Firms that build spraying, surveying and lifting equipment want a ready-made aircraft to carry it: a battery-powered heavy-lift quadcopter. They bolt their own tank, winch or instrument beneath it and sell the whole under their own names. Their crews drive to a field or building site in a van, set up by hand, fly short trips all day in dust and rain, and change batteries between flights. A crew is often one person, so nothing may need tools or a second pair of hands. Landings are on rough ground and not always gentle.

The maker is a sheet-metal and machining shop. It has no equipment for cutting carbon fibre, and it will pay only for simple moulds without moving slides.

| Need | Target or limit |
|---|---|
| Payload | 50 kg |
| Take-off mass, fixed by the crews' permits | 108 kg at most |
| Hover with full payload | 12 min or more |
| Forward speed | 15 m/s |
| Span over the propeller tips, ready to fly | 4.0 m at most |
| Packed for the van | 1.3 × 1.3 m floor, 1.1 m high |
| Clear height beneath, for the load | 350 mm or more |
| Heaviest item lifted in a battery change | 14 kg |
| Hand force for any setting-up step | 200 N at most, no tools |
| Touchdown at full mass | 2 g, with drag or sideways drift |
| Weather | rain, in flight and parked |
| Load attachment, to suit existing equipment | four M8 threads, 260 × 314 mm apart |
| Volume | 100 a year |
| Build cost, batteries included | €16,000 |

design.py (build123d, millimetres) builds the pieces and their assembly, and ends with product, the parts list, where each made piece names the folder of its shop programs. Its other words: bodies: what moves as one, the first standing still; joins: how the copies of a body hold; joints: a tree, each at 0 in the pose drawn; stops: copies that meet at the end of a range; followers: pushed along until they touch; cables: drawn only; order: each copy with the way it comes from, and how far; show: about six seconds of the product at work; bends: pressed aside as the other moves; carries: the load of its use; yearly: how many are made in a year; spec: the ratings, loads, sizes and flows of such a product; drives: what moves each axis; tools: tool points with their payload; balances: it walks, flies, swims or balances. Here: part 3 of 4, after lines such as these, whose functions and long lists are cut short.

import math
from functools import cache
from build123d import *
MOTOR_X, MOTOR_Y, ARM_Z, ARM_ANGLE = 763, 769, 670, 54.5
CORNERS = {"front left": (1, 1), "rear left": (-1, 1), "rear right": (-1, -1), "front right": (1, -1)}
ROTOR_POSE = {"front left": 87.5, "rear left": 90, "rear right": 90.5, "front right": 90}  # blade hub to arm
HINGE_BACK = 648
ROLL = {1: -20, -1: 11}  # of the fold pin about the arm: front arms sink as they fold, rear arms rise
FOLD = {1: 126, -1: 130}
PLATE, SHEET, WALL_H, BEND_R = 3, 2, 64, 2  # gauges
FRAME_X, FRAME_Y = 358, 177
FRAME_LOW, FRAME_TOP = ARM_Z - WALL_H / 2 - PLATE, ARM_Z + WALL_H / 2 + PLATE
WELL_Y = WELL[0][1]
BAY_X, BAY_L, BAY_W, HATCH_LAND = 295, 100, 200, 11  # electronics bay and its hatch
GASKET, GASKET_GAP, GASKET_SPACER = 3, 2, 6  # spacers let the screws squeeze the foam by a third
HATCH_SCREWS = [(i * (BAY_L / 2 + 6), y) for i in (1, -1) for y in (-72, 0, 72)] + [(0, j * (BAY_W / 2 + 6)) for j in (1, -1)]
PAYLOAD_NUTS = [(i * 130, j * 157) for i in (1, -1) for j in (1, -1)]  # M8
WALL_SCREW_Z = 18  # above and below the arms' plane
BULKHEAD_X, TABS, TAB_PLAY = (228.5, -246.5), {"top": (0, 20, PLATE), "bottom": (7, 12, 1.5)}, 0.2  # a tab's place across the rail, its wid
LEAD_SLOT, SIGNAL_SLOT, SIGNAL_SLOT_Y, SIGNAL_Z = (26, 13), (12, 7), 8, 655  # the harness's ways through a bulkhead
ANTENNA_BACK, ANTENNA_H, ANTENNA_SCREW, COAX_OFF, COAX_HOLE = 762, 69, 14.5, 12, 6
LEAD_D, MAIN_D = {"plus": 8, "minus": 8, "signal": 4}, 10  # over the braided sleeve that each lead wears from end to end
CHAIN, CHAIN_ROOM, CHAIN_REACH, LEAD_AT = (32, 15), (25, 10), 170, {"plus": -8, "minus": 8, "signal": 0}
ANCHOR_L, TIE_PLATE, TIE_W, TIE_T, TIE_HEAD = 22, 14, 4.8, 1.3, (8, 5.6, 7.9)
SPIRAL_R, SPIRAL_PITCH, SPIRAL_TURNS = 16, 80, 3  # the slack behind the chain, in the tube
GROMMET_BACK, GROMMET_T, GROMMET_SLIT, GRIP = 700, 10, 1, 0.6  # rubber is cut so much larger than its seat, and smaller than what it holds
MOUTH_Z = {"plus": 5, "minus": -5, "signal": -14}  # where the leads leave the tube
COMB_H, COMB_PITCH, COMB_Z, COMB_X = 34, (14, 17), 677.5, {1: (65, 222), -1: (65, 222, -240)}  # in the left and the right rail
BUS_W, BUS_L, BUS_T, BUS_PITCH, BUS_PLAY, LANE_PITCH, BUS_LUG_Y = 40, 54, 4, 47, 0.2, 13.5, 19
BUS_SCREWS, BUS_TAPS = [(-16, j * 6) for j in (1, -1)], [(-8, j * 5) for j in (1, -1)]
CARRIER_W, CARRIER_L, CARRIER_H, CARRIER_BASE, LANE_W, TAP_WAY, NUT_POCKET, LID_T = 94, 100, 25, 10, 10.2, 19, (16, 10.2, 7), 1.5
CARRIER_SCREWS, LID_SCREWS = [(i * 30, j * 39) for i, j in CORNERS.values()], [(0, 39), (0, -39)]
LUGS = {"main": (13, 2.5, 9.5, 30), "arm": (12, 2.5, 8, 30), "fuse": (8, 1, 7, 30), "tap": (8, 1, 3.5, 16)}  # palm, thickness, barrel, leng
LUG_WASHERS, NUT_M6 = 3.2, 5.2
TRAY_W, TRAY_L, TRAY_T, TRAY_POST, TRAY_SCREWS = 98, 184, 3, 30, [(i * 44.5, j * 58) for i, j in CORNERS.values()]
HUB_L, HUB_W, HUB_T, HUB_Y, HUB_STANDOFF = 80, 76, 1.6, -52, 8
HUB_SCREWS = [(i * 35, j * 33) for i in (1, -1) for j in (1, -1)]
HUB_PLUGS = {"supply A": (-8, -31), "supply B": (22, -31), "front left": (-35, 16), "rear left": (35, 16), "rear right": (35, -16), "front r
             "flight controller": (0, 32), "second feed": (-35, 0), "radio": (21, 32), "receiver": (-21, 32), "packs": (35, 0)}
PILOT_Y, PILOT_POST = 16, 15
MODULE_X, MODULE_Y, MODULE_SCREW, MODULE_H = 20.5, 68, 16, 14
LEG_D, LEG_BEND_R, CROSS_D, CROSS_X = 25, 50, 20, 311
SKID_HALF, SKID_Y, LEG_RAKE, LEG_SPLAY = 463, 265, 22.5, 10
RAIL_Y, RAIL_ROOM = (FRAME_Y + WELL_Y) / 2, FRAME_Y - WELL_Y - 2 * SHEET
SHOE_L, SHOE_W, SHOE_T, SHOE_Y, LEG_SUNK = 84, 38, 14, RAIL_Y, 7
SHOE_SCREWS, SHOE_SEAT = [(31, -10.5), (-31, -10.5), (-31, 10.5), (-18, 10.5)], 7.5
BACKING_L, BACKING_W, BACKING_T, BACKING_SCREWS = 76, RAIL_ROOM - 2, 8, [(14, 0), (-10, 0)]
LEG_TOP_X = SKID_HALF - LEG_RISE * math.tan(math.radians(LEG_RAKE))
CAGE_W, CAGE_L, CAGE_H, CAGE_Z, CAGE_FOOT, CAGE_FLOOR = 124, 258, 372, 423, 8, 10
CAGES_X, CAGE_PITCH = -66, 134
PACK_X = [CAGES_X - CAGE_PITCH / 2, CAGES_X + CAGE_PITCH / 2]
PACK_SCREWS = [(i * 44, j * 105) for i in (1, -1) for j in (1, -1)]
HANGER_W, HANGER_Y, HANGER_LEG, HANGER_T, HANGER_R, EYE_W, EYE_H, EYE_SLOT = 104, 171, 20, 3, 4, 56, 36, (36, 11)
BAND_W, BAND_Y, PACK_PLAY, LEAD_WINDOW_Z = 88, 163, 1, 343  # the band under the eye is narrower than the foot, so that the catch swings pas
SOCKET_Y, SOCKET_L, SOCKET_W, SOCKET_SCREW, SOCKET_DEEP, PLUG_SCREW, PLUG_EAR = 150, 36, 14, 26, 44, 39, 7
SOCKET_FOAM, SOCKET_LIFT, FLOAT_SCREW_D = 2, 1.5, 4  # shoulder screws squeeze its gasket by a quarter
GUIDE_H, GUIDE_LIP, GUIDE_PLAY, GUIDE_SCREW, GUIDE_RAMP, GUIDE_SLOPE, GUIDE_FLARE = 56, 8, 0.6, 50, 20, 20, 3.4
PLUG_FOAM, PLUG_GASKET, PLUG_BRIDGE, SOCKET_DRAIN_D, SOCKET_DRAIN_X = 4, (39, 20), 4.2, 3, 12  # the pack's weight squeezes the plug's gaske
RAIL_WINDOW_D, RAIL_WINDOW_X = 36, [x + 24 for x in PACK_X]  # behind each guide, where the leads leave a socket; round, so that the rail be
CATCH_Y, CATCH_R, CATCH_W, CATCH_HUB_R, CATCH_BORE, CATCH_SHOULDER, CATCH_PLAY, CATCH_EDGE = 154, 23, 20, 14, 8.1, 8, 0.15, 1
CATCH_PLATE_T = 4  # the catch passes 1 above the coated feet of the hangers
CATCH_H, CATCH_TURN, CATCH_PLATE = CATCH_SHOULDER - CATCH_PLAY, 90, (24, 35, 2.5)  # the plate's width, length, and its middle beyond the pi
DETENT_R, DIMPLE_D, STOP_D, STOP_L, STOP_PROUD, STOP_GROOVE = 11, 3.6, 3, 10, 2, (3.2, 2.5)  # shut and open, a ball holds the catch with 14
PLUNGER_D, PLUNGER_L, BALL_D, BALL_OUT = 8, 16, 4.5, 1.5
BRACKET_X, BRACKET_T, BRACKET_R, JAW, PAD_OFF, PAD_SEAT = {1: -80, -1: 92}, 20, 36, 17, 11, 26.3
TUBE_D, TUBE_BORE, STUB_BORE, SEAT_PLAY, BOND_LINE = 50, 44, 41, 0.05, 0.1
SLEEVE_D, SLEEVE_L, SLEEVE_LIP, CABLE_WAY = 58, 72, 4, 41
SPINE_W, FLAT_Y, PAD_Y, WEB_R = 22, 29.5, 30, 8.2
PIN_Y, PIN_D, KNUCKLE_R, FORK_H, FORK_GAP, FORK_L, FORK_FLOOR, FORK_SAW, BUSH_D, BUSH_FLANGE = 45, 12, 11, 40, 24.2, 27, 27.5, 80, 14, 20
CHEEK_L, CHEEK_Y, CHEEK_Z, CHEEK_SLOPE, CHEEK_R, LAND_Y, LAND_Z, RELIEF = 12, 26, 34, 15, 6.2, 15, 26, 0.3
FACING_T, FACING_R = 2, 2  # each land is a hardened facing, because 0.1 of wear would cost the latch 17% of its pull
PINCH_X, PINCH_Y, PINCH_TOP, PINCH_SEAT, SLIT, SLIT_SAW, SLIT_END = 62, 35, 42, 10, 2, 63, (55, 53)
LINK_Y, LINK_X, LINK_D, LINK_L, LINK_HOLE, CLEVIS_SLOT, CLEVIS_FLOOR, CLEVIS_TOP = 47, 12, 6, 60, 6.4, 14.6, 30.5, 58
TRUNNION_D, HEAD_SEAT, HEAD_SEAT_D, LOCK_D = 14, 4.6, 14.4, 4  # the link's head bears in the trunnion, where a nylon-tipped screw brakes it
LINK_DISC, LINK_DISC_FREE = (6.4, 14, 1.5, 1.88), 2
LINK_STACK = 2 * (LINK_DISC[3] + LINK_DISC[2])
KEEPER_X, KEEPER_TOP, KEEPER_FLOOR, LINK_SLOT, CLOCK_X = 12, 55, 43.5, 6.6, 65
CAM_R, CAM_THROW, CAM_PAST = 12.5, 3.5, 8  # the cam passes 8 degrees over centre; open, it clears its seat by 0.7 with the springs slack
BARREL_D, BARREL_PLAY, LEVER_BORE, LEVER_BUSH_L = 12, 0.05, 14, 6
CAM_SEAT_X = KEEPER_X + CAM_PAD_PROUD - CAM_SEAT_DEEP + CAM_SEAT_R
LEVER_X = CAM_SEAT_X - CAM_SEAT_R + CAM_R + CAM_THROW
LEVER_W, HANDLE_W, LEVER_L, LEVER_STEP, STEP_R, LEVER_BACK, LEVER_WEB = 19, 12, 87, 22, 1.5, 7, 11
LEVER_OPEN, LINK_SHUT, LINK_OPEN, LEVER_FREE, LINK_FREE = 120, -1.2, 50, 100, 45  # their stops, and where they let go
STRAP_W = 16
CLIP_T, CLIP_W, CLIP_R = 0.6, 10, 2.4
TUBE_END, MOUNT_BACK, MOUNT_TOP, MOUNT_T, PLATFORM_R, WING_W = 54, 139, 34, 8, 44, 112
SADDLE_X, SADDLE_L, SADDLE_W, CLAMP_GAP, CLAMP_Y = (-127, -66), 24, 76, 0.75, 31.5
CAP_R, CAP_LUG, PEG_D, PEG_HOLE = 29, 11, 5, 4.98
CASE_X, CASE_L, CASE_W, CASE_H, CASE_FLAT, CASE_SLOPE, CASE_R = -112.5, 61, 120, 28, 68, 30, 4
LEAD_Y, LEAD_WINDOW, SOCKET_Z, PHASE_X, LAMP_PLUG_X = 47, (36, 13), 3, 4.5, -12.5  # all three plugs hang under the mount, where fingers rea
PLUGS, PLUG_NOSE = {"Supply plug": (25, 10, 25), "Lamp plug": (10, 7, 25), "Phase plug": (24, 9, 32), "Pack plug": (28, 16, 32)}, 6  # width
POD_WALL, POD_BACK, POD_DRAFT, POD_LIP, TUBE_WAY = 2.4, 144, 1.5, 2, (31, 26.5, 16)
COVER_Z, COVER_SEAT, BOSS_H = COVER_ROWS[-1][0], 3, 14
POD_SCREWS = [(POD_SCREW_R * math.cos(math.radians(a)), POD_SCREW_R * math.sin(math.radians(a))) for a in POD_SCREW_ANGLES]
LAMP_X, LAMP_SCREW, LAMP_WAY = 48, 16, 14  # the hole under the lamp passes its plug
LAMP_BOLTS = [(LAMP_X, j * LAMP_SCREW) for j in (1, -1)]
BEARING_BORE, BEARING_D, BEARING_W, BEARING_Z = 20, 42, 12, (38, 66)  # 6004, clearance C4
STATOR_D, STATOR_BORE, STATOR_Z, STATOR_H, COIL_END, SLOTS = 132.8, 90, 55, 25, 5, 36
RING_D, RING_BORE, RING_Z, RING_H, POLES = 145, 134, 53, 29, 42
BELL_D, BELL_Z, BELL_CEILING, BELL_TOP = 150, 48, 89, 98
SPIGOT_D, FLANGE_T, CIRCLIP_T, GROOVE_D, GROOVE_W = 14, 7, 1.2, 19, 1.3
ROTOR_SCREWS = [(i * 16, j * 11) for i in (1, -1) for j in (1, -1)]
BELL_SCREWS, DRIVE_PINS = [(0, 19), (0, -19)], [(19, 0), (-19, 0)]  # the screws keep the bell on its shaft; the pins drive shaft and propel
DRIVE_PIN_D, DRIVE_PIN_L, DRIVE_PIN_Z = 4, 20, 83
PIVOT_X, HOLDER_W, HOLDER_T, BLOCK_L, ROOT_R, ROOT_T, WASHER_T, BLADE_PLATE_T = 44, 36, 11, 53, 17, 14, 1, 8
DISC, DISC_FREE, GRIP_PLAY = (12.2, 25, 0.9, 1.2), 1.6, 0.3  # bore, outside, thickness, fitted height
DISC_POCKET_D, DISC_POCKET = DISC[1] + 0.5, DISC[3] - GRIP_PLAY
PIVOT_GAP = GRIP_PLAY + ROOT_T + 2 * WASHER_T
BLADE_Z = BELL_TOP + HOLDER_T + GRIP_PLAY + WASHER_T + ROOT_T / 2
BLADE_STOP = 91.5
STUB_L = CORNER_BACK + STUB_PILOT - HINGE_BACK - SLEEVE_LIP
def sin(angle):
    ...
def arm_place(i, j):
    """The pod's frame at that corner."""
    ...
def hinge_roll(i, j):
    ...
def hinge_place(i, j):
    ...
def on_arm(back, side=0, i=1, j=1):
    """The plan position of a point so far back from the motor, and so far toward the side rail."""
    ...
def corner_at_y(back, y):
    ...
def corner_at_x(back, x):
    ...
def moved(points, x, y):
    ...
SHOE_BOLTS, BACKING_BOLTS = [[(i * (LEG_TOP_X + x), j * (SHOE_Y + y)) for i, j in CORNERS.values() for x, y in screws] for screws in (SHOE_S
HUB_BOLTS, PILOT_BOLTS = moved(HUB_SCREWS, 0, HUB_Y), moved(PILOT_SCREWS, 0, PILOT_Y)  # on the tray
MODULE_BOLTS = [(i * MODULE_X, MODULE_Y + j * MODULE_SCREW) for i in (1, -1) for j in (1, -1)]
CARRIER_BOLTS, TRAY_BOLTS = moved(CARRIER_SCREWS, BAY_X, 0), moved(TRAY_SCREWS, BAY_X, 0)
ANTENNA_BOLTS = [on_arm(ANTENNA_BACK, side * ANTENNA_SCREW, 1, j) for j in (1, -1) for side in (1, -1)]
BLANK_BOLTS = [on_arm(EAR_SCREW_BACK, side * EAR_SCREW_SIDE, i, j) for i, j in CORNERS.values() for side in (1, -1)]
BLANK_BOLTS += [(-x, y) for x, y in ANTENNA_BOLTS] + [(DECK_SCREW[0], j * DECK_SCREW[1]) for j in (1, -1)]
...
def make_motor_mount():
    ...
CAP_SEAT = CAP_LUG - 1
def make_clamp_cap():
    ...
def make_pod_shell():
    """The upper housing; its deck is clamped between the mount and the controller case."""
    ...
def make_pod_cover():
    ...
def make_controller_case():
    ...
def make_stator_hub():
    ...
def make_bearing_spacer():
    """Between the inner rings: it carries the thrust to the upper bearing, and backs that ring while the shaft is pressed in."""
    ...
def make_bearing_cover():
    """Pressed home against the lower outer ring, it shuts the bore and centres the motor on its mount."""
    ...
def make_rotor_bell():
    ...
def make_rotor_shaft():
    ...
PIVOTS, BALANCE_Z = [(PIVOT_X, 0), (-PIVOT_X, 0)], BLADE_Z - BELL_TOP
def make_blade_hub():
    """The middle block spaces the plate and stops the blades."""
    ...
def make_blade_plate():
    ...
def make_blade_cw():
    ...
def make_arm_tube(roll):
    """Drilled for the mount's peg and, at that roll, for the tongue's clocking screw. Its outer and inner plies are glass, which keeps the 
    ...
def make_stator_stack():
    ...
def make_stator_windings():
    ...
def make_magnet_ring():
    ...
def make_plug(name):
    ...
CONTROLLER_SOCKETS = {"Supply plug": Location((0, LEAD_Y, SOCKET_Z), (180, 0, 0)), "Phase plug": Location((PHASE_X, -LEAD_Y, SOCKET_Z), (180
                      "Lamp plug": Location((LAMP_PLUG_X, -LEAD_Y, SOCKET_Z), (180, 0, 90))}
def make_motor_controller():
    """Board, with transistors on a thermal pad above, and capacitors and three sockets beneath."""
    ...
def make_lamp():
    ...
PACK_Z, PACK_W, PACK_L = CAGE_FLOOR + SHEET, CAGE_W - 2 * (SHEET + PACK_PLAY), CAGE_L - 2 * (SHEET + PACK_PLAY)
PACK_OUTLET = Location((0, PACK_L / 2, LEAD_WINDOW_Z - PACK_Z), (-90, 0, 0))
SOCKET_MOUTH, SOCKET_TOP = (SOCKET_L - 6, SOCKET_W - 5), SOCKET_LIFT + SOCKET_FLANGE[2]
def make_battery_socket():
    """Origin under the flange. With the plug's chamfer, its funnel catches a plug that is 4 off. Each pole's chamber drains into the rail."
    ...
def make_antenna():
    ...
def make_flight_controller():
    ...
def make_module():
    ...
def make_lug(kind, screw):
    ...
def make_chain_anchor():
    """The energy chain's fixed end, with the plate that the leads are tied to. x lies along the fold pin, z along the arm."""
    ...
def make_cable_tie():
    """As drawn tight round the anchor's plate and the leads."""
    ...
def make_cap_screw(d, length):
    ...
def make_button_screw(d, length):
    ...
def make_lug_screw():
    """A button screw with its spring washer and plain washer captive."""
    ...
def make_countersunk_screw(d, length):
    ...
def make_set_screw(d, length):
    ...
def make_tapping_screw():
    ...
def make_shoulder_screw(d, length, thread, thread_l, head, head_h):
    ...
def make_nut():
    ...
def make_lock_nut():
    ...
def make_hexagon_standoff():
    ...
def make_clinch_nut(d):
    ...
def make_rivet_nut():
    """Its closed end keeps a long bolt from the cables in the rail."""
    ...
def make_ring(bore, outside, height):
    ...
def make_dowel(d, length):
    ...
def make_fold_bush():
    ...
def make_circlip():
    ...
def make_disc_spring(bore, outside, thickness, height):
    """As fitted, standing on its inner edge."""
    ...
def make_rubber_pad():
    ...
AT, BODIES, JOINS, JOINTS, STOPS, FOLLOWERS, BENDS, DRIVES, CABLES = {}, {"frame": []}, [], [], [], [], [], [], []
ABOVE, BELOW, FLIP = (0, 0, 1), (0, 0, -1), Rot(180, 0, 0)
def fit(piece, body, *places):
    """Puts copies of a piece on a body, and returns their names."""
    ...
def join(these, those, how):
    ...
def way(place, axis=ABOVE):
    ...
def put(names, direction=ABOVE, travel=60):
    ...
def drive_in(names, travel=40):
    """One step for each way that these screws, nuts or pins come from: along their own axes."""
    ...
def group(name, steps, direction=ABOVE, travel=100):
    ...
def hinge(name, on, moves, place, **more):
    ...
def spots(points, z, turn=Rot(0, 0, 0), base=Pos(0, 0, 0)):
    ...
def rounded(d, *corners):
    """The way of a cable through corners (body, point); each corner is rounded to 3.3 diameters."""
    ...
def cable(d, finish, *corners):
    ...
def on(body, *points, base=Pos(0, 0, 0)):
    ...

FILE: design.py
def fit_frame():
    """The weldment. Clinch nuts go in first; every seam is TIG-welded in a jig."""
    sides, floor, roof = [Pos(0, 0, ARM_Z), Pos(0, 0, ARM_Z) * FLIP], FRAME_LOW + PLATE, FRAME_TOP - PLATE
    bottom, top = fit("Bottom plate", "frame", Pos(0, 0, FRAME_LOW)), fit("Top plate", "frame", Pos(0, 0, roof))
    inner, outer = fit("Inner wall", "frame", *sides), fit("Outer wall", "frame", *sides)
    nuts = fit("Clinch nut M4", "frame", *spots(moved(HATCH_SCREWS, BAY_X, 0), floor))
    join(nuts, bottom, "press")
    steps = [put(bottom), *drive_in(nuts)]
    for k, side in enumerate(sides):
        nuts = fit("Clinch nut M4", "frame", *[side * Location((x, WELL_Y + SHEET, 0), (-90, 0, 0)) for x in GUIDE_BOLTS_X])
        join(nuts, [inner[k]], "press")
        steps += group(f"inner wall {k + 1}", [put([inner[k]]), *drive_in(nuts)])
    for j in (1, -1):
        bulkheads = fit("Bulkhead", "frame", *[Pos(x, j * RAIL_Y, ARM_Z) * Rot(0, 0, 90 - 90 * j) * Rot(90, 90, 0) for x in BULKHEAD_X])
        join(bulkheads, [inner[j < 0], outer[j < 0], *bottom, *top], "weld")
        steps.append(put(bulkheads, ABOVE, 80))
    for k, side in enumerate(sides):
        nuts = fit("Clinch nut M5", "frame", *[side * Location((x, FRAME_Y - SHEET, z * WALL_SCREW_Z), (90, 0, 0)) for x in BRACKET_X.values() for z in (1, -1)])
        join(nuts, [outer[k]], "press")
        steps += group(f"outer wall {k + 1}", [put([outer[k]]), *drive_in(nuts)])
    for i, j in CORNERS.values():
        stub = fit("Arm stub", "frame", hinge_place(i, j) * Pos(-SLEEVE_LIP - STUB_L, 0, 0) * Rot(0, 90, 0))
        join(stub, [outer[j < 0], *bottom, *top], "weld")
        steps += drive_in(stub, 70)
    for i, j in CORNERS.values():  # each block is lowered between the clinch nuts, and slid along the floor
        block = fit("Backing block", "frame", Pos(i * LEG_TOP_X, j * SHOE_Y, floor + BACKING_T / 2) * Rot(0, 0, 90 - 90 * i) * Rot(180 * (i != j), 0, 0))
        steps.append({"put": block, "path": [[-i * 66, 0, 0], [0, 0, 80]]})
    steps += drive_in(fit("Countersunk screw M3x10", "frame", *spots(BACKING_BOLTS, FRAME_LOW, FLIP)))
    nuts = fit("Clinch nut M6", "frame", *spots(CATCH_BOLTS, roof, FLIP))
    join(nuts, top, "press")
    join(inner + outer, bottom + top, "weld")
    join(inner[:1], inner[1:], "weld")
    join(outer[:1], outer[1:], "weld")
    steps += group("top plate", [put(top), *drive_in(nuts)])
    # once the frame is coated, the combs go in through the nearest service window, and are slid along the rail
    for j, row in COMB_X.items():
        for x in sorted(row, key=abs, reverse=True):
            comb = fit("Lead comb", "frame", Pos(x - GROMMET_T / 2, j * RAIL_Y, COMB_Z) * Rot(90, 90, 0))
            join(comb, [inner[j < 0], outer[j < 0]], "glue")
            steps.append({"put": comb, "path": [[RAIL_WINDOW_X[x > 0] - x, 0, 0], [0, 0, ARM_Z - COMB_Z], [0, -j * 60, 0]]})
    nuts = fit("Payload nut", "frame", *spots(PAYLOAD_NUTS, FRAME_LOW, FLIP))
    join(nuts, bottom, "crimp")
    return steps + drive_in(nuts)


def fit_gear():
    loops = fit("Landing loop", "frame", *[Pos(0, j * SKID_Y, LEG_D / 2) * Rot(90 + j * LEG_SPLAY, 0, 0) for j in (1, -1)])
    ties = fit("Cross tube", "frame", *[Pos(i * CROSS_X, 0, LEG_D / 2) * Rot(0, 90, 90) for i in (1, -1)])
    join(ties, loops, "weld")
    steps = [put(loops[:1]), put(ties, (0, -1, 0)), put(loops[1:], (0, -1, 0))]
    for i, j in CORNERS.values():
        shoe = fit("Leg shoe left" if i == j else "Leg shoe right", "frame", Pos(i * LEG_TOP_X, j * SHOE_Y, FRAME_LOW) * Rot(0, 0, 90 - 90 * i))
        join(shoe, [loops[j < 0]], "weld")
        steps.append(put(shoe, (-i * LEG_WAY.X, -j * LEG_WAY.Y, -LEG_WAY.Z), 30))
    return group("landing gear", steps, BELOW) + drive_in(fit("Screw M6x20", "frame", *spots(SHOE_BOLTS, FRAME_LOW - SHOE_SEAT, FLIP)), 24)

def fit_fittings():
    """Battery sockets, guides, stow brackets and antennas."""
    steps = []
    for x in PACK_X:
        socket, gasket = fit("Battery socket", "frame", Pos(x, SOCKET_Y, FRAME_TOP + SOCKET_LIFT)), fit("Socket gasket", "frame", Pos(x, SOCKET_Y, FRAME_TOP))
        join(gasket, socket, "glue")
        steps += [put(gasket), put(socket)]
    steps += drive_in(fit("Socket screw", "frame", *spots(SOCKET_BOLTS, FRAME_TOP)))
    for place in [Pos(x, j * WELL_Y, ARM_Z) * Rot(0, 0, 90 - 90 * j) * Rot(90, 0, 0) for x in PACK_X for j in (1, -1)]:
        steps += drive_in(fit("Pack guide", "frame", place))
        steps += drive_in(fit("Screw M4x8", "frame", *spots([(GUIDE_SCREW, 0), (-GUIDE_SCREW, 0)], GUIDE_SEAT, base=place)))
    for name, (i, j) in CORNERS.items():
        place = bracket_place(i, j)
        bracket = fit(f"{'Lower' if i > 0 else 'Upper'} bracket {name.split()[1]}", "frame", place)
        pads = fit("Rubber pad", "frame", *[place * pad for pad in pad_places(i, j)])
        join(pads, bracket, "glue")
        steps += group(f"{name} bracket", [put(bracket), *[put([pad], way(place * at, BELOW), 10) for pad, at in zip(pads, pad_places(i, j))]], (0, j, 0))
        steps += drive_in(fit("Screw M5x12", "frame", *[place * Location((0, 8 * j, k * WALL_SCREW_Z), (-90 * j, 0, 0)) for k in (1, -1)]), 80)
        tube = f"Arm tube {name}-1"
        STOPS.append({"joint": f"{name} fold", "at": FOLD[i], "between": [tube, *bracket]})
        BENDS.extend([pad, tube] for pad in pads)
    steps.append(put(fit("Antenna", "frame", *[Pos(*on_arm(ANTENNA_BACK, 0, 1, j), FRAME_TOP) * Rot(0, 0, j * ARM_ANGLE) for j in (1, -1)])))
    return steps + drive_in(fit("Button screw M3x5", "frame", *spots(ANTENNA_BOLTS, FRAME_TOP + 2), *spots(BLANK_BOLTS, FRAME_TOP)))


ROOF_Z, HATCH_Z = FRAME_TOP - PLATE, FRAME_LOW - GASKET_GAP
CARRIER_PLACE, TRAY_PLACE = Pos(BAY_X, 0, ROOF_Z) * FLIP, Pos(BAY_X, 0, ROOF_Z - TRAY_POST - TRAY_T)
TRAY_Z, HUB_PLACE = TRAY_PLACE.position.Z, TRAY_PLACE * Pos(0, HUB_Y, -HUB_STANDOFF) * Rot(0, 180, 0)
POLES_AT = {"plus": -1, "minus": 1}  # the plus bar lies to the rear
LANES = {1: ["front pack", "rear pack", "front left"], -1: ["rear left", "rear right", "front right"]}  # left and right end of each bar, from the rear
TAPS = dict(zip(("supply A", "supply B"), BUS_TAPS))


def lug_place(pole, use):
    if use in TAPS:
        return CARRIER_PLACE * Pos(POLES_AT[pole] * (TAPS[use][0] + BUS_PITCH / 2), TAPS[use][1], BUS_FACE) * Rot(0, 0, -90 * POLES_AT[pole])
    j = 1 if use in LANES[1] else -1
    return CARRIER_PLACE * Pos(POLES_AT[pole] * BUS_PITCH / 2 + (LANES[j].index(use) - 1) * LANE_PITCH, -j * BUS_LUG_Y, BUS_FACE) * Rot(0, 0, 90 + 90 * j)


def lug_kind(pole, use):
    return "main" if "pack" in use else "arm" if use in CORNERS else "fuse" if pole == "plus" else "tap"


def lug_end(pole, use):
    _, _, barrel, length = LUGS[lug_kind(pole, use)]
    return (lug_place(pole, use) * Pos(0, length, barrel / 2)).position


def hub_plug(name):
    return (HUB_PLACE * Pos(*HUB_PLUGS[name], HUB_T)).position


def fit_bus():
    """It stays under the deck; every lug screw faces the hatch."""
    carrier = [put(fit("Bus carrier", "frame", CARRIER_PLACE)),
               put(fit("Nut M6", "frame", *spots(on_both_bars(BUS_LUGS), CARRIER_BASE - NUT_M6, Rot(0, 0, 90), CARRIER_PLACE)), BELOW),
               put(fit("Bus bar", "frame", *[CARRIER_PLACE * Rot(0, 0, a) * Pos(BUS_PITCH / 2, 0, CARRIER_BASE) for a in (180, 0)]), BELOW),
               *drive_in(fit("Button screw M3x8", "frame", *spots(on_both_bars(BUS_SCREWS), BUS_FACE, base=CARRIER_PLACE)))]
    steps = group("bus", carrier, BELOW) + drive_in(fit("Countersunk screw M3x10", "frame", *spots(CARRIER_BOLTS, FRAME_TOP)))
    for kind, piece, screw in (("main", "Main lug", "Lug screw"), ("arm", "Arm lug", "Lug screw"), ("fuse", "Fused lug", "Button screw M4x6"), ("tap", "Tap lug", "Button screw M4x6")):
        places = [lug_place(pole, use) for pole in POLES_AT for use in [*LANES[1], *LANES[-1], *TAPS] if lug_kind(pole, use) == kind]
        steps += [put(fit(piece, "frame", *places), BELOW, 80), *drive_in(fit(screw, "frame", *[p * Pos(0, 0, LUGS[kind][1]) for p in places]), 80)]
    steps.append(put(fit("Bus lid", "frame", CARRIER_PLACE * Pos(0, 0, CARRIER_H)), BELOW))
    return steps + drive_in(fit("Button screw M3x8", "frame", *spots(LID_SCREWS, CARRIER_H + LID_T, base=CARRIER_PLACE)), 60)


def fit_electronics():
    """The boards hang from a tray under the bus's lid."""
    steps = [put(fit("Tray standoff", "frame", *spots(TRAY_BOLTS, ROOF_Z - TRAY_POST)), BELOW, 80), *drive_in(fit("Countersunk screw M3x10", "frame", *spots(TRAY_BOLTS, FRAME_TOP)))]
    tray = [put(fit("Avionics tray", "frame", TRAY_PLACE)), put(fit("Board standoff", "frame", *spots(HUB_BOLTS, -HUB_STANDOFF, base=TRAY_PLACE)), BELOW),
            *drive_in(fit("Button screw M3x6", "frame", *spots(HUB_BOLTS, TRAY_T, base=TRAY_PLACE))), put(fit("Hub board", "frame", HUB_PLACE), BELOW),
            *drive_in(fit("Button screw M3x5", "frame", *spots(HUB_SCREWS, HUB_T, base=HUB_PLACE))),
            put(fit("Controller standoff", "frame", *spots(PILOT_BOLTS, -PILOT_POST, base=TRAY_PLACE)), BELOW),
            *drive_in(fit("Button screw M4x8", "frame", *spots(PILOT_BOLTS, TRAY_T, base=TRAY_PLACE))),
            put(fit("Flight controller", "frame", TRAY_PLACE * Pos(0, PILOT_Y, -PILOT_POST)), BELOW),
            *drive_in(fit("Button screw M4x8", "frame", *spots(PILOT_BOLTS, -PILOT_POST - 2, FLIP, TRAY_PLACE))),
            *[put(fit(name, "frame", TRAY_PLACE * Pos(i * MODULE_X, MODULE_Y, 0)), BELOW) for name, i in (("Radio", -1), ("Satellite receiver", 1))],
            *drive_in(fit("Button screw M3x8", "frame", *spots(MODULE_BOLTS, TRAY_T, base=TRAY_PLACE)))]
    steps += group("avionics", tray, BELOW) + drive_in(fit("Button screw M3x8", "frame", *spots(TRAY_BOLTS, TRAY_Z, FLIP)), 60)
    hatch, gasket, rim = fit("Hatch", "frame", Pos(BAY_X, 0, HATCH_Z - PLATE)), fit("Hatch gasket", "frame", Pos(BAY_X, 0, HATCH_Z)), moved(HATCH_SCREWS, BAY_X, 0)
    join(gasket, hatch, "glue")
    steps += group("hatch", [put(hatch), put(gasket), put(fit("Gasket spacer", "frame", *spots(rim, HATCH_Z)))], BELOW)
    return steps + drive_in(fit("Button screw M4x10", "frame", *spots(rim, HATCH_Z - PLATE, FLIP)))


def fit_packs():
    steps = []
    for name, x in zip(("rear pack", "front pack"), PACK_X):
        base, rail = Pos(x, 0, CAGE_Z), Pos(x, 0, FRAME_TOP)
        halves, floor = fit("Cage half", name, base, base * Rot(0, 0, 180)), fit("Cage floor", name, base * Pos(0, 0, CAGE_FLOOR))
        right, left = fit("Pack hanger", name, rail * Rot(0, 0, 180)), fit("Plug hanger", name, rail)
        join(halves[:1], halves[1:] + right, "weld")
        join(halves[1:], left, "weld")
        join(floor, halves, "weld")
        pack, plug = fit("Battery pack", name, base * Pos(0, 0, PACK_Z)), fit("Pack plug", name, base * Pos(0, 0, PACK_Z) * PACK_OUTLET)
        join(plug, pack, "press")
        bridge, gasket = fit("Battery plug", name, rail * Pos(0, SOCKET_Y, HANGER_T)), fit("Plug gasket", name, rail * Pos(0, SOCKET_Y, HANGER_T + PLUG_BRIDGE - PLUG_FOAM))
        join(gasket, bridge, "glue")
        steps += group(name, [
            put(floor), put(halves[:1], (1, -1, 0)), put(halves[1:], (-1, 1, 0)), put(right, (0, -1, 0)), put(left, (0, 1, 0)), put(pack, ABOVE, 400),
            *drive_in(fit("Button screw M4x10", name, *spots(PACK_SCREWS, CAGE_FLOOR, FLIP, base))),
            put(bridge), put(gasket, BELOW, 30),
            *drive_in(fit("Button screw M3x10", name, *spots([(PLUG_SCREW, SOCKET_Y), (-PLUG_SCREW, SOCKET_Y)], HANGER_T + PLUG_EAR, base=rail))),
            *drive_in(plug)], ABOVE, 320)
        JOINTS.append({"name": name, "type": "slide", "on": "frame", "moves": name, "at": [x, 0, FRAME_TOP], "axis": [0, 0, 1], "range": [0, 300],
                       "comes_out": True, "holds_by": "hand", "after": {"left catch": 90, "right catch": 90}})
        STOPS.append({"joint": name, "at": 0, "between": [*right, "Top plate-1"]})
        for side, d, colour in ((8, MAIN_D, COLOURS["plus"]), (-8, MAIN_D, COLOURS["minus"]), (0, 3, COLOURS["signal"])):  # the grey one is the BMS's CAN, stop line and interlock
            top = CAGE_Z + LEAD_WINDOW_Z - PLUGS["Pack plug"][1] / 2
            cable(d, colour, *on(name, (x + side, SOCKET_Y, top), (x + side, SOCKET_Y, FRAME_TOP + HANGER_T + PLUG_EAR + 4)))
    return steps


def fit_catches():
    steps, under = [], CATCH_PLATE_T + CATCH_PLAY
    pressed = BALL_OUT - CATCH_PLAY - DIMPLE_D / 2 + BALL_D / 2 * (1 / sin(45) - 1)  # of the ball, seated in a dimple
    for side, turn in (("left", 0), ("right", 180)):
        name, ball_body, place = f"{side} catch", f"{side} detent", Pos(CAGES_X, 0, FRAME_TOP) * Rot(0, 0, turn) * Pos(0, CATCH_Y, 0)
        nose = place * Pos(0, DETENT_R, CATCH_PLATE_T)
        plate, pin = fit("Catch plate", "frame", place), fit("Stop pin", "frame", place * Pos(0, -DETENT_R, CATCH_PLATE_T + STOP_PROUD - STOP_L))
        plunger, ball = fit("Plunger body", "frame", nose), fit("Plunger ball", ball_body, nose * Pos(0, 0, -pressed))
        catch = fit("Pack catch", name, place * Pos(0, 0, under))
        join(pin, plate, "press")
        steps += group(f"{side} catch plate", [put(plate), put(pin), put(plunger + ball, BELOW)])
        steps += [put(catch), *drive_in(fit("Catch screw", "frame", place * Pos(0, 0, CATCH_PLATE_T)))]
        hinge(name, "frame", name, place, range=[0, CATCH_TURN], holds_by=ball + catch)
        STOPS.extend({"joint": name, "at": at, "between": catch + pin} for at in (0, CATCH_TURN))
        JOINTS.append({"name": ball_body, "type": "slide", "on": "frame", "moves": ball_body, "at": list(nose.position), "axis": list(BELOW), "range": [-pressed, BALL_OUT - pressed]})
        FOLLOWERS.append({"joint": ball_body, "between": ball + catch, "toward": -1})
    return steps


def fit_rotor(name, i, j):
    """The motor on its own, and the propeller that goes on last."""
    arm, rotor, pod = f"{name} arm", f"{name} rotor", arm_place(i, j)
    spin = pod * Rot(0, 0, ROTOR_POSE[name])
    hub, stack, coils = fit("Stator hub", arm, pod), fit("Stator stack", arm, pod * Pos(0, 0, STATOR_Z)), fit("Stator windings", arm, pod * Pos(0, 0, STATOR_Z))
    outer = fit("Bearing outer ring", arm, *[pod * Pos(0, 0, z) for z in BEARING_Z])
    inner = fit("Bearing inner ring", rotor, *[pod * Pos(0, 0, z) for z in BEARING_Z])
    bell, ring, shaft = fit("Rotor bell", rotor, spin), fit("Magnet ring", rotor, spin * Pos(0, 0, RING_Z)), fit("Rotor shaft", rotor, spin)
    pins, circlip = fit("Drive pin", rotor, *spots(DRIVE_PINS, DRIVE_PIN_Z, base=spin)), fit("Circlip", rotor, spin * Pos(0, 0, BEARING_Z[0] - CIRCLIP_T))
    join(stack, hub, "glue")
    join(ring, bell, "glue")
    cover = fit("Bearing cover", arm, pod * Pos(0, 0, MOUNT_TOP))
    join(outer + cover, hub, "press")
    join(outer, hub, "glue")  # retaining compound
    join(inner + pins, shaft, "press")
    motor = [put(hub), put([outer[1], inner[1]], BELOW), put(stack + coils),
             *group(rotor, [put(shaft), put(pins), put(bell), put(ring, BELOW), *drive_in(fit("Countersunk screw M5x16", rotor, *spots(BELL_SCREWS, BELL_TOP, base=spin)))]),
             put(fit("Bearing spacer", rotor, spin * Pos(0, 0, BEARING_Z[0] + BEARING_W)), BELOW), put([outer[0], inner[0]], BELOW),
             put(circlip, BELOW, 20), put(cover, BELOW)]
    hinge(rotor, arm, rotor, pod * Pos(0, 0, STATOR_Z))
    DRIVES.append({"joint": rotor, "by": stack + ring, "rated": 18, "peak": 40, "speed": 15600})
    # the propeller is stacked on the bench, where its two pivot screws press the springs, and is balanced as a whole
    holder, face, plate_z = fit("Blade hub", rotor, spin * Pos(0, 0, BELL_TOP)), BELL_TOP + HOLDER_T, BELL_TOP + HOLDER_T + PIVOT_GAP
    balance = fit("Button screw M6x10", rotor, *[spin * Location((0, k * HOLDER_W / 2, BELL_TOP + BALANCE_Z), (-90 * k, 0, 0)) for k in (1, -1)])
    propeller = [put(holder), *drive_in(balance)]
    for number in (1, 2):
        body, pivot = f"{name} blade {number}", spin * Rot(0, 0, 180 * (number - 1)) * Pos(PIVOT_X, 0, BLADE_Z)
        # diagonal rotors share their hand, so that the torques cancel; for that the front left one is made clockwise
        blade = fit("Blade CW" if i == j else "Blade CCW", body, pivot)
        seat = pivot * Pos(0, 0, face - DISC_POCKET - BLADE_Z)
        washers = fit("Blade washer", rotor, seat * Pos(0, 0, DISC[3]), pivot * Pos(0, 0, ROOT_T / 2))
        propeller += [put(fit("Blade sleeve", rotor, seat)), put(fit("Disc spring", rotor, seat)), put(washers[:1]), put(blade), put(washers[1:])]
        hinge(body, rotor, body, pivot, range=[-BLADE_STOP, BLADE_STOP], holds_by=washers[:1] + blade)
        STOPS.extend({"joint": body, "at": k * BLADE_STOP, "between": blade + holder} for k in (1, -1))
    propeller += [put(fit("Blade plate", rotor, spin * Pos(0, 0, plate_z))), *drive_in(fit("Button screw M8x35", rotor, *spots(PIVOTS, plate_z + BLADE_PLATE_T, base=spin)), 50)]
    return motor, group(f"{name} propeller", propeller) + drive_in(fit("Button screw M5x50", rotor, *spots(ROTOR_SCREWS, plate_z + BLADE_PLATE_T, base=spin)), 60)


def stowed(name, i, j):
    """How a propeller lies for folding: both blades along the tube, and a front one turned outward, so that it passes the rear arm and its bracket."""
    return {f"{name} blade 1": 90, f"{name} blade 2": -90} | ({f"{name} rotor": 10 * j} if i > 0 else {})


def fit_arm(name, i, j):
    arm, link, lever, pod, root = f"{name} arm", f"{name} link", f"{name} lever", arm_place(i, j), hinge_place(i, j)
    out, inward, fixed = way(pod, (1, 0, 0)), way(pod, (-1, 0, 0)), root * Rot(0, 180, 0)
    pinch, clock = Pos(PINCH_X, PINCH_Y, PINCH_SEAT), Pos(CLOCK_X, -PAD_Y, 0) * Rot(90, 0, 0)
    upright = Rot(180 * (i != j), 0, 0)
    # the fork on its stub, and in the stub the fixed end of the chain
    anchored = root * Pos(HINGE_BACK - GROMMET_BACK, 0, 0) * Rot(0, 90, 0)
    fork, grommet = fit("Hinge fork", "frame", fixed), fit("Cable grommet", "frame", anchored * Pos(0, 0, -GROMMET_T / 2))
    anchor, tie = fit("Chain anchor", "frame", anchored), fit("Cable tie", "frame", anchored * Pos(0, 0, -(ANCHOR_L + TIE_PLATE) / 2))
    stub = [f"Arm stub-{len(AT['Hinge fork'])}"]
    join(fork, stub, "clamp")
    fork_faces, tongue_faces = [fit("Land facing", body, *[root * Pos(side * FACING_T / 2, (LAND_Y + CHEEK_Y) / 2, k * (LAND_Z + CHEEK_Z) / 2) for k in (1, -1)])
                                for body, side in (("frame", -1), (arm, 1))]
    join(fork_faces, fork, "glue")
    join(grommet, stub + anchor, "glue")
    join(tie, anchor, "tie")
    steps = group(f"{name} anchor", [put(anchor), put(grommet, out, 30), {"put": tie, "in_place": "tied"}], out, 90)
    steps += [put(fork, out, 90), put(fork_faces, out, 20), *drive_in(fit("Screw M4x8", "frame", fixed * clock), 15), *drive_in(fit("Screw M5x20", "frame", fixed * pinch), 25)]
    # tube, tongue and pod
    tube, tongue, mount = fit(f"Arm tube {name}", arm, pod), fit("Hinge tongue", arm, root), fit("Motor mount", arm, pod)
    bushes = fit("Fold bush", arm, *[root * Pos(0, PIN_Y, 0) * Rot(a, 0, 0) * Pos(0, 0, SPINE_W / 2) for a in (0, 180)])
    clip, clip_screw = fit("Latch spring", arm, root * clock), fit("Screw M4x8", arm, root * clock * Pos(0, 0, CLIP_T))
    peg = fit("Tube peg", arm, pod * Pos(PEG_X, 0, MOUNT_TOP - 12))
    caps = fit("Clamp cap", arm, *[pod * Pos(x, 0, 0) * Rot(90, 90, 0) for x in SADDLE_X])
    case, unit = fit("Controller case", arm, pod * Pos(CASE_X, 0, CASE_Z)), fit("Motor controller", arm, pod * Pos(CASE_X, 0, CASE_Z))
    plugs = {plug: fit(plug, arm, pod * Pos(CASE_X, 0, CASE_Z) * place) for plug, place in CONTROLLER_SOCKETS.items()}
    pads = fit("Cam pad", arm, *[root * Pos(CAM_SEAT_X, -LINK_Y, 0) * Rot(a, 0, 0) for a in (0, 180)])
    strap = fit("Blade strap", arm, root * Pos(SLEEVE_L, 0, 0) * Rot(0, 90, 0))
    grip = fit("Tube grommet", arm, pod * Pos(-TUBE_END - GROMMET_T, 0, 0) * Rot(90, 90, 0))
    join(grip, tube, "glue")
    join(bushes, tongue, "press")
    join(pads + tube + tongue_faces, tongue, "glue")
    join(caps, tube, "clamp")
    join(strap, tube, "tie")
    join(peg, mount, "press")
    join(unit, case, "glue")  # potted
    join(sum(plugs.values(), []), unit, "press")
    motor, propeller = fit_rotor(name, i, j)
    lamp_screws = spots(LAMP_BOLTS, COVER_Z + POD_WALL, base=pod)
    steps += group(arm, [
        put(tube), put(grip, out, 20), put(tongue, inward, 90), put(tongue_faces, inward, 20), put(pads, out, 20), *drive_in(bushes), *drive_in(clip), *drive_in(clip_screw), *drive_in(fit("Screw M5x20", arm, root * pinch)),
        {"put": strap, "in_place": "wound"}, put(mount), put(peg), put(caps, BELOW), *drive_in(fit("Screw M5x20", arm, *spots(CLAMP_SCREWS, -CAP_SEAT, FLIP, pod))),
        put(fit("Pod shell", arm, pod)), *group(f"{name} motor", motor), *drive_in(fit("Screw M6x25", arm, *spots(MOTOR_SCREWS, PLATFORM_UNDER, FLIP, pod))),
        *group(f"{name} controller", [put(case), put(unit, BELOW)]), *drive_in(fit("Screw M4x16", arm, *spots(CASE_BOLTS, MOUNT_UNDER, FLIP, pod))),
        put(plugs["Supply plug"] + plugs["Phase plug"], BELOW),
        # the lamp's plug is passed through the cover, and seated while the cover hangs 100 lower on its lead
        {"group": f"{name} cover", "steps": [put(fit("Pod cover", arm, pod)), put(fit("Lamp", arm, pod * Pos(LAMP_X, 0, COVER_Z)), BELOW),
                                             *drive_in(fit("Button screw M3x8", arm, *lamp_screws))]},
        put(plugs["Lamp plug"], BELOW), put([f"@{name} cover"], BELOW, 100),
        *drive_in(fit("Tapping screw", arm, *spots(POD_SCREWS, -COVER_SEAT, FLIP, pod)))], out)
    pin = root * Pos(0, PIN_Y, 0) * upright * Pos(0, 0, -FORK_H / 2)
    steps += drive_in(fit("Fold pin", "frame", pin), 70) + drive_in(fit("Lock nut M10", "frame", pin * FLIP), 20)
    # the latch
    eye, barrel = root * Pos(-LINK_X, -LINK_Y, 0), root * Pos(LEVER_X, -LINK_Y, 0)
    seat = eye * Pos(-HEAD_SEAT, 0, 0) * Rot(0, -90, 0)
    handle, bolt = fit("Latch lever", lever, barrel), fit("Latch link", link, seat * Pos(0, 0, LINK_STACK))
    nested = (0, LINK_DISC[2])
    discs = fit("Link spring", link, *[seat * Pos(0, 0, z) for z in nested], *[seat * Pos(0, 0, LINK_STACK - z) * FLIP for z in nested[::-1]])
    liners = fit("Lever bush", lever, *[barrel * Rot(a, 0, 0) * Pos(0, 0, LEVER_W / 2 - LEVER_BUSH_L) for a in (0, 180)])
    join(liners, handle, "press")
    steps += drive_in(fit("Link trunnion", link, eye * upright))
    steps += [{"group": f"{name} latch", "steps": [put(handle), *drive_in(liners), *drive_in(fit("Latch barrel", link, barrel))]},
              {"put": [f"@{name} latch"], "path": [way(root, (CAM_THROW, 0, 0)), way(root, (0, -50, 0))]},
              {"group": f"{name} link", "steps": [put(bolt), *[put([disc], out, 70) for disc in discs[::-1]]]},
              {"put": [f"@{name} link"], "path": [way(root, (-LINK_L - 4, 0, 0)), way(root, (0, -150, 0))]}]
    steps += drive_in(fit("Link lock", link, eye * upright * Pos(0, 0, SPINE_W / 2)), 20)
    hinge(lever, link, lever, barrel * FLIP, range=[0, LEVER_OPEN], holds_by=clip + handle)
    hinge(link, "frame", link, eye * FLIP, range=[LINK_SHUT, LINK_OPEN], after={lever: LEVER_FREE}, holds_by=handle + pads[:1])
    # the latch holds the open arm; a folded arm is held behind the rubber pads of its bracket, and its blades by the strap
    hinge(f"{name} fold", "frame", arm, root * Pos(0, PIN_Y, 0), range=[0, FOLD[i]], holds_by=handle + pads[:1],
          after={**stowed(name, i, j), lever: LEVER_FREE, link: LINK_FREE})
    STOPS.extend([{"joint": f"{name} fold", "at": 0, "between": tongue_faces[:1] + fork_faces[:1]}, {"joint": lever, "at": 0, "between": handle + clip_screw},
                  {"joint": lever, "at": LEVER_OPEN, "between": handle + pads[:1]}, {"joint": link, "at": LINK_SHUT, "between": bolt + tongue}])
    BENDS.append(clip + handle)
    return steps + propeller


COLOURS = {"plus": "red fabric", "minus": "black fabric", "signal": "grey fabric"}
THIN = {"plus": "red silicone", "minus": "black silicone"}
PAIR = [(1.2, THIN["plus"]), (-1.2, THIN["minus"])]
CHANNEL_BACK, BEAM_X = 796, -339  # the ways behind each corner, and through the rear beam
SIDE_WAY, LOW_WAY, SIGNAL_RAIL, CROSSING_Z = 55, 644, (169, SIGNAL_Z), 690  # signals run beside and under the tray, and low in the rails
RAIL_WAYS = {use: [(j * (RAIL_Y + k * COMB_PITCH[0] / 2), COMB_Z + n * COMB_PITCH[1] / 2) for n in (-1, 1)]  # y and z of the plus and the minus lead
             for use, j, k in (("front pack", 1, -1), ("rear pack", 1, 1), ("rear left", -1, -1), ("rear right", -1, 1))}
PASSING_BACK = {"plus": 787, "minus": 787, "signal": 779}  # the rear right leads keep close to their stub, and the rear left pair passes behind them
POD_WAYS = {"plus": (-12.5, 54, 8.5), "minus": (-21, 54, 0), "signal": (-27.2, 40, -8)}  # height and side in the pod; place in the plug
SPIRAL_PHASE = {"plus": 0, "minus": 180, "signal": 225}
PHASE_WAYS = {"blue silicone": (-10, 8), "yellow silicone": (-15.5, 0), "orange silicone": (-21, -8)}
PHASE_RISE_Y, LAMP_LEAD_Z = -55, -26


def to_rail(pole, use):
    """From a lug into the side rail: plus leads dive, and minus leads cross above them."""
    lug, (y, z) = lug_end(pole, use), RAIL_WAYS[use][pole == "minus"]
    j = math.copysign(1, y)
    if pole == "plus":
        return [lug, (lug.X, j * 84, lug.Z), (lug.X, j * 108, z), (lug.X, y, z)]
    return [lug, (lug.X, y - j * (lug.X - 255), CROSSING_Z), (255, y, z)]


def corner_way(lead, name):
    return PASSING_BACK[lead] if name == "rear right" else CHANNEL_BACK - 12 * (lead == "signal")


def to_stub(lead, name, i, j):
    """The frame's part of an arm's lead, as far as the corner behind its stub."""
    if lead == "signal":
        plug, lane, (y, z) = hub_plug(name), BAY_X + i * SIDE_WAY, SIGNAL_RAIL
        start = [plug, (plug.X, plug.Y, LOW_WAY), (lane, plug.Y + j * 10, LOW_WAY), (lane, j * 104, LOW_WAY)]
        return start + [(lane, j * y, z), (-corner_at_y(corner_way(lead, name), y)[0], j * y, z)] * (i < 0)
    lug = lug_end(lead, name)
    if i > 0:
        return [lug, (lug.X, j * 56, lug.Z), (lug.X, j * (96 if lead == "plus" else 82), ARM_Z + 8)]
    y, z = RAIL_WAYS[name][lead == "minus"]
    x, side = -corner_at_y(corner_way(lead, name), -y)[0], corner_at_x(CHANNEL_BACK, -BEAM_X)[1]
    return to_rail(lead, name) + [(x, y, z)] + [(BEAM_X, -side, z), (BEAM_X, side, ARM_Z + LEAD_AT[lead])] * (j > 0)


def spiral(arm, pod, phase):
    """The slack in the tube: it pays out the 102 mm that folding takes, and coils up again as the chain pushes it back."""
    start, rise, through = CHAIN_REACH - HINGE_BACK + SPIRAL_PITCH, SPIRAL_PITCH / (2 * math.pi), []
    for angle in range(0, 360 * SPIRAL_TURNS + 1, 90):
        place = pod * Pos(start + SPIRAL_PITCH * angle / 360, 0, 0) * Rot(phase + angle, 0, 0) * Pos(0, SPIRAL_R, 0)
        through.append([arm, list(place.position), way(place, tuple(Vector(rise, 0, SPIRAL_R).normalized()))])
    return through


def wire_arm(name, i, j):
    """The chain bends round the fold pin at R45, 5.6 diameters of a power lead. It pushes as well as pulls, so it slides back into the tube by itself and
    can't bow in between the faces. The leads are tied to both its ends."""
    arm, pod, root = f"{name} arm", arm_place(i, j), hinge_place(i, j) * Rot(180 * (i != j), 0, 0)

    def across(start, z):
        return on("frame", (HINGE_BACK - start, 0, z), (-SLEEVE_LIP, 0, z), base=root) + on(arm, (SLEEVE_LIP, 0, z), (CHAIN_REACH, 0, z), base=root)

    for k in (1, -1):
        cable(CHAIN[1], "black plastic", *across(GROMMET_BACK - ANCHOR_L / 2, k * (CHAIN[0] - CHAIN[1]) / 2))
    for lead, colour in COLOURS.items():
        d, z, mouth, (low, y, x) = LEAD_D[lead], LEAD_AT[lead], MOUTH_Z[lead], POD_WAYS[lead]
        entry = on("frame", (HINGE_BACK - corner_way(lead, name), 0, z), base=root)
        inner = rounded(d, *on("frame", *to_stub(lead, name, i, j)), *entry, *across(GROMMET_BACK + ANCHOR_L + TIE_PLATE, z))
        outer = rounded(d, *on(arm, (-TUBE_END - 2 * GROMMET_T, 0, mouth), (-TUBE_END + GROMMET_T, 0, mouth), (8, 0, (mouth + low) / 2), (8, y, low),
                               (CASE_X + x, LEAD_Y, low), (CASE_X + x, LEAD_Y, CASE_Z + SOCKET_Z - PLUGS["Supply plug"][2]), base=pod))
        CABLES.append({"d": d, "finish": colour, "through": inner + spiral(arm, pod, i * j * ROLL[i] + SPIRAL_PHASE[lead]) + outer})
    for colour, (low, x) in PHASE_WAYS.items():
        pin = CASE_X + PHASE_X + x
        cable(5, colour, *on(arm, (pin, -LEAD_Y, CASE_Z + SOCKET_Z - PLUGS["Phase plug"][2]), (pin, -LEAD_Y, low), (-x, PHASE_RISE_Y, low),
                             (-x, PHASE_RISE_Y, STATOR_Z - COIL_END), base=pod))
    for side, colour in PAIR:
        x, y = CASE_X + LAMP_PLUG_X, side - LEAD_Y + 2
        cable(1.6, colour, *on(arm, (x, y, CASE_Z + SOCKET_Z - PLUGS["Lamp plug"][2]), (x, y, LAMP_LEAD_Z), (0, y, LAMP_LEAD_Z), (LAMP_X, side, LAMP_LEAD_Z),
                               (LAMP_X, side, COVER_Z), base=pod))

def wire_frame():
    rear, front, end = *PACK_X, SOCKET_L / 2
    for pole, i in POLES_AT.items():
        (near, z), (y, _) = RAIL_WAYS["front pack"][pole == "minus"], RAIL_WAYS["rear pack"][0]
        cable(MAIN_D, COLOURS[pole], *on("frame", *to_rail(pole, "front pack"), (front + end, near, z)))
        cable(MAIN_D, COLOURS[pole], *on("frame", *to_rail(pole, "rear pack"), (front - end - 15, y, z), (rear + end + 25, SOCKET_Y, z), (rear + end, SOCKET_Y, z)))
        for n, tap in enumerate(TAPS):
            lug, plug = lug_end(pole, tap), hub_plug(tap) + Vector(1.5 * i, 0, 0)
            x, y, z = BAY_X + i * (SIDE_WAY - 3 + 3 * n), -94 - 3 * n, 636 + 3 * n
            cable(1.8, THIN[pole], *on("frame", lug, (x, lug.Y, lug.Z), (x, y, 658), (BAY_X + 30 * i, y, z), (plug.X, plug.Y, z), plug))
    for side, colour in PAIR:
        plug, x = hub_plug("second feed") + Vector(0, side, 0), BAY_X + 12 + side
        cable(1.6, colour, *on("frame", plug, (plug.X, plug.Y, LOW_WAY), (x, plug.Y + 12, LOW_WAY), (x, PILOT_Y - 23, LOW_WAY)))
    plug, low = hub_plug("packs"), FRAME_TOP + SOCKET_LIFT - SOCKET_DEEP
    x, y, z = BAY_X - SIDE_WAY - 4, SOCKET_Y - 3, FRAME_LOW + 15.5
    slot = RAIL_Y + SIGNAL_SLOT_Y - 2, SIGNAL_Z
    cable(3, COLOURS["signal"], *on("frame", plug, (plug.X, plug.Y, LOW_WAY), (x, plug.Y + 10, z), (x, *slot), (200, *slot), (160, y, z), (front + 6, y, z), (front + 6, y, low)))
    cable(3, "grey rubber", *on("frame", (front - 6, y, low), (front - 6, y, z), (rear, y, z), (rear, y, low)))
    for side, d, colour in ((-3, 1.6, "red silicone"), (-1, 1.6, "black silicone"), (2, 3, "grey rubber")):  # supply pair and signals
        plug = hub_plug("flight controller") + Vector(side, 0, 0)
        cable(d, colour, *on("frame", plug, (plug.X, plug.Y, LOW_WAY), (plug.X, PILOT_Y - 23, LOW_WAY)))
        for name, i in (("radio", -1), ("receiver", 1)):
            plug, x, past, z = hub_plug(name) + Vector(side, 0, 0), BAY_X + i * MODULE_X + side, BAY_X + i * 32 + side, LOW_WAY - 3
            cable(d, colour, *on("frame", plug, (plug.X, plug.Y, z), (past, PILOT_Y - 24, z), (past, PILOT_Y + 30, z), (x, MODULE_Y, z), (x, MODULE_Y, TRAY_Z - MODULE_H)))
    left, right = [on_arm(ANTENNA_BACK + COAX_OFF, 0, 1, j) for j in (1, -1)]
    low, high = TRAY_Z - MODULE_H / 2, ROOF_Z - 5
    for i in (1, -1):
        x, y, hole_x = BAY_X + i * MODULE_X, MODULE_Y + 33 - 1.5 * i, left[0] + 1.2 * i
        cable(2, "black rubber", *on("frame", (x, MODULE_Y + 22, low), (x, y, low), (344 + 2 * i, y, low), (344 + 2 * i, y, high + i), (hole_x, left[1], high + i), (hole_x, left[1], FRAME_TOP)))
    cable(2, "black rubber", *on("frame", (BAY_X + MODULE_X + 20, MODULE_Y, low), (351, MODULE_Y, low), (351, MODULE_Y, high), (351, -100, high), (*right, high), (*right, FRAME_TOP)))


ORDER = fit_frame() + fit_gear() + fit_fittings() + fit_bus() + fit_electronics()
for corner, signs in CORNERS.items():
    ORDER += fit_arm(corner, *signs)
    wire_arm(corner, *signs)
ORDER += fit_packs() + fit_catches()
wire_frame()

if __name__ == "__main__":
    assembly = Compound(children=[
        *[place * make_bottom_plate() for place in AT["Bottom plate"]],  # Bottom plate
        *[place * make_top_plate() for place in AT["Top plate"]],  # Top plate
        *[place * make_inner_wall() for place in AT["Inner wall"]],  # Inner wall
        *[place * make_outer_wall() for place in AT["Outer wall"]],  # Outer wall
        *[place * make_bulkhead() for place in AT["Bulkhead"]],  # Bulkhead
        *[place * make_clinch_nut(4) for place in AT["Clinch nut M4"]],  # Clinch nut M4
        *[place * make_clinch_nut(6) for place in AT["Clinch nut M6"]],  # Clinch nut M6
        *[place * make_clinch_nut(5) for place in AT["Clinch nut M5"]],  # Clinch nut M5
        *[place * make_arm_stub() for place in AT["Arm stub"]],  # Arm stub
        *[place * make_rivet_nut() for place in AT["Payload nut"]],  # Payload nut
        *[place * make_landing_loop() for place in AT["Landing loop"]],  # Landing loop
        *[place * make_cross_tube() for place in AT["Cross tube"]],  # Cross tube
        *[place * make_leg_shoe_left() for place in AT["Leg shoe left"]],  # Leg shoe left
        *[place * make_leg_shoe_right() for place in AT["Leg shoe right"]],  # Leg shoe right
        *[place * make_backing_block() for place in AT["Backing block"]],  # Backing block
        *[place * make_lead_comb() for place in AT["Lead comb"]],  # Lead comb
        *[place * make_battery_socket() for place in AT["Battery socket"]],  # Battery socket
        *[place * make_socket_gasket() for place in AT["Socket gasket"]],  # Socket gasket
        *[place * make_shoulder_screw(FLOAT_SCREW_D, SOCKET_TOP, 3, 4, 11, 1.5) for place in AT["Socket screw"]],  # Socket screw
        *[place * make_pack_guide() for place in AT["Pack guide"]],  # Pack guide
        *[place * make_lower_bracket_left() for place in AT["Lower bracket left"]],  # Lower bracket left
        *[place * make_rubber_pad() for place in AT["Rubber pad"]],  # Rubber pad
        *[place * make_cap_screw(5, 12) for place in AT["Screw M5x12"]],  # Screw M5x12
        *[place * make_upper_bracket_left() for place in AT["Upper bracket left"]],  # Upper bracket left
        *[place * make_upper_bracket_right() for place in AT["Upper bracket right"]],  # Upper bracket right
        *[place * make_lower_bracket_right() for place in AT["Lower bracket right"]],  # Lower bracket right
        *[place * make_antenna() for place in AT["Antenna"]],  # Antenna
        *[place * make_button_screw(3, 5) for place in AT["Button screw M3x5"]],  # Button screw M3x5
        *[place * make_ring(3, 6, HUB_STANDOFF) for place in AT["Board standoff"]],  # Board standoff
        *[place * make_hub_board() for place in AT["Hub board"]],  # Hub board
        *[place * make_countersunk_screw(3, 10) for place in AT["Countersunk screw M3x10"]],  # Countersunk screw M3x10
        *[place * make_ring(3, 5, TRAY_POST) for place in AT["Tray standoff"]],  # Tray standoff
        *[place * make_avionics_tray() for place in AT["Avionics tray"]],  # Avionics tray
        *[place * make_flight_controller() for place in AT["Flight controller"]],  # Flight controller
        *[place * make_hexagon_standoff() for place in AT["Controller standoff"]],  # Controller standoff
        *[place * make_button_screw(3, 6) for place in AT["Button screw M3x6"]],  # Button screw M3x6
        *[place * make_button_screw(4, 8) for place in AT["Button screw M4x8"]],  # Button screw M4x8
        *[place * make_button_screw(4, 6) for place in AT["Button screw M4x6"]],  # Button screw M4x6
        *[place * make_module() for place in AT["Radio"]],  # Radio
        *[place * make_module() for place in AT["Satellite receiver"]],  # Satellite receiver
        *[place * make_hatch() for place in AT["Hatch"]],  # Hatch
        *[place * make_hatch_gasket() for place in AT["Hatch gasket"]],  # Hatch gasket
        *[place * make_ring(4.2, GASKET_SPACER, GASKET_GAP) for place in AT["Gasket spacer"]],  # Gasket spacer
        *[place * make_bus_carrier() for place in AT["Bus carrier"]],  # Bus carrier
        *[place * make_bus_lid() for place in AT["Bus lid"]],  # Bus lid
        *[place * make_nut() for place in AT["Nut M6"]],  # Nut M6
        *[place * make_bus_bar() for place in AT["Bus bar"]],  # Bus bar
        *[place * make_lug("main", 6) for place in AT["Main lug"]],  # Main lug
        *[place * make_lug_screw() for place in AT["Lug screw"]],  # Lug screw
        *[place * make_lug("arm", 6) for place in AT["Arm lug"]],  # Arm lug
        *[place * make_lug("fuse", 4) for place in AT["Fused lug"]],  # Fused lug
        *[place * make_lug("tap", 4) for place in AT["Tap lug"]],  # Tap lug
        *[place * make_cable_grommet() for place in AT["Cable grommet"]],  # Cable grommet
        *[place * make_chain_anchor() for place in AT["Chain anchor"]],  # Chain anchor
        *[place * make_cable_tie() for place in AT["Cable tie"]],  # Cable tie
        *[place * make_tube_grommet() for place in AT["Tube grommet"]],  # Tube grommet
        *[place * make_hinge_fork() for place in AT["Hinge fork"]],  # Hinge fork
        *[place * make_cap_screw(4, 8) for place in AT["Screw M4x8"]],  # Screw M4x8
        *[place * make_cap_screw(5, 20) for place in AT["Screw M5x20"]],  # Screw M5x20
        *[place * make_arm_tube(hinge_roll(*CORNERS["front left"])) for place in AT["Arm tube front left"]],  # Arm tube front left
        *[place * make_hinge_tongue() for place in AT["Hinge tongue"]],  # Hinge tongue
        *[place * make_motor_mount() for place in AT["Motor mount"]],  # Motor mount
        *[place * make_fold_bush() for place in AT["Fold bush"]],  # Fold bush
        *[place * make_latch_spring() for place in AT["Latch spring"]],  # Latch spring
        *[place * make_dowel(PEG_D, 12) for place in AT["Tube peg"]],  # Tube peg
        *[place * make_clamp_cap() for place in AT["Clamp cap"]],  # Clamp cap
        *[place * make_controller_case() for place in AT["Controller case"]],  # Controller case
        *[place * make_motor_controller() for place in AT["Motor controller"]],  # Motor controller
        *[place * make_plug("Supply plug") for place in AT["Supply plug"]],  # Supply plug
        *[place * make_plug("Lamp plug") for place in AT["Lamp plug"]],  # Lamp plug
        *[place * make_plug("Phase plug") for place in AT["Phase plug"]],  # Phase plug
        *[place * make_cam_pad() for place in AT["Cam pad"]],  # Cam pad
        *[place * make_land_facing() for place in AT["Land facing"]],  # Land facing
        *[place * make_ring(TUBE_D, SLEEVE_D, STRAP_W) for place in AT["Blade strap"]],  # Blade strap
        *[place * make_stator_hub() for place in AT["Stator hub"]],  # Stator hub
        *[place * make_stator_stack() for place in AT["Stator stack"]],  # Stator stack
        *[place * make_stator_windings() for place in AT["Stator windings"]],  # Stator windings
        *[place * make_ring(27.4, BEARING_D, BEARING_W) for place in AT["Bearing outer ring"]],  # Bearing outer ring
        *[place * make_ring(BEARING_BORE, 27, BEARING_W) for place in AT["Bearing inner ring"]],  # Bearing inner ring
        *[place * make_rotor_bell() for place in AT["Rotor bell"]],  # Rotor bell
        *[place * make_magnet_ring() for place in AT["Magnet ring"]],  # Magnet ring
        *[place * make_rotor_shaft() for place in AT["Rotor shaft"]],  # Rotor shaft
        *[place * make_dowel(DRIVE_PIN_D, DRIVE_PIN_L) for place in AT["Drive pin"]],  # Drive pin
        *[place * make_countersunk_screw(5, 16) for place in AT["Countersunk screw M5x16"]],  # Countersunk screw M5x16
        *[place * make_circlip() for place in AT["Circlip"]],  # Circlip
        *[place * make_button_screw(6, 10) for place in AT["Button screw M6x10"]],  # Button screw M6x10
        *[place * make_bearing_spacer() for place in AT["Bearing spacer"]],  # Bearing spacer
        *[place * make_blade_hub() for place in AT["Blade hub"]],  # Blade hub
        *[place * make_blade_plate() for place in AT["Blade plate"]],  # Blade plate
        *[place * make_button_screw(5, 50) for place in AT["Button screw M5x50"]],  # Button screw M5x50
        *[place * make_bearing_cover() for place in AT["Bearing cover"]],  # Bearing cover
        *[place * make_blade_cw() for place in AT["Blade CW"]],  # Blade CW
        *[place * make_ring(12.2, 2 * ROOT_R, WASHER_T) for place in AT["Blade washer"]],  # Blade washer
        *[place * make_ring(8.1, 12, PIVOT_GAP + DISC_POCKET) for place in AT["Blade sleeve"]],  # Blade sleeve
        *[place * make_disc_spring(*DISC) for place in AT["Disc spring"]],  # Disc spring
        *[place * make_button_screw(8, 35) for place in AT["Button screw M8x35"]],  # Button screw M8x35
        *[place * make_pod_shell() for place in AT["Pod shell"]],  # Pod shell
        *[place * make_cap_screw(4, 16) for place in AT["Screw M4x16"]],  # Screw M4x16
        *[place * make_cap_screw(6, 20) for place in AT["Screw M6x20"]],  # Screw M6x20
        *[place * make_cap_screw(6, 25) for place in AT["Screw M6x25"]],  # Screw M6x25
        *[place * make_pod_cover() for place in AT["Pod cover"]],  # Pod cover
        *[place * make_lamp() for place in AT["Lamp"]],  # Lamp
        *[place * make_button_screw(3, 8) for place in AT["Button screw M3x8"]],  # Button screw M3x8
        *[place * make_tapping_screw() for place in AT["Tapping screw"]],  # Tapping screw
        *[place * make_shoulder_screw(PIN_D, FORK_H, 10, 16, 18, 8) for place in AT["Fold pin"]],  # Fold pin
        *[place * make_lock_nut() for place in AT["Lock nut M10"]],  # Lock nut M10
        *[place * make_latch_lever() for place in AT["Latch lever"]],  # Latch lever
        *[place * make_cap_screw(LINK_D, LINK_L) for place in AT["Latch link"]],  # Latch link
        *[place * make_disc_spring(*LINK_DISC) for place in AT["Link spring"]],  # Link spring
        *[place * make_ring(BARREL_D, LEVER_BORE, LEVER_BUSH_L) for place in AT["Lever bush"]],  # Lever bush
        *[place * make_link_trunnion() for place in AT["Link trunnion"]],  # Link trunnion
        *[place * make_set_screw(LOCK_D, 8) for place in AT["Link lock"]],  # Link lock
        *[place * make_latch_barrel() for place in AT["Latch barrel"]],  # Latch barrel
        *[place * make_arm_tube(hinge_roll(*CORNERS["rear left"])) for place in AT["Arm tube rear left"]],  # Arm tube rear left
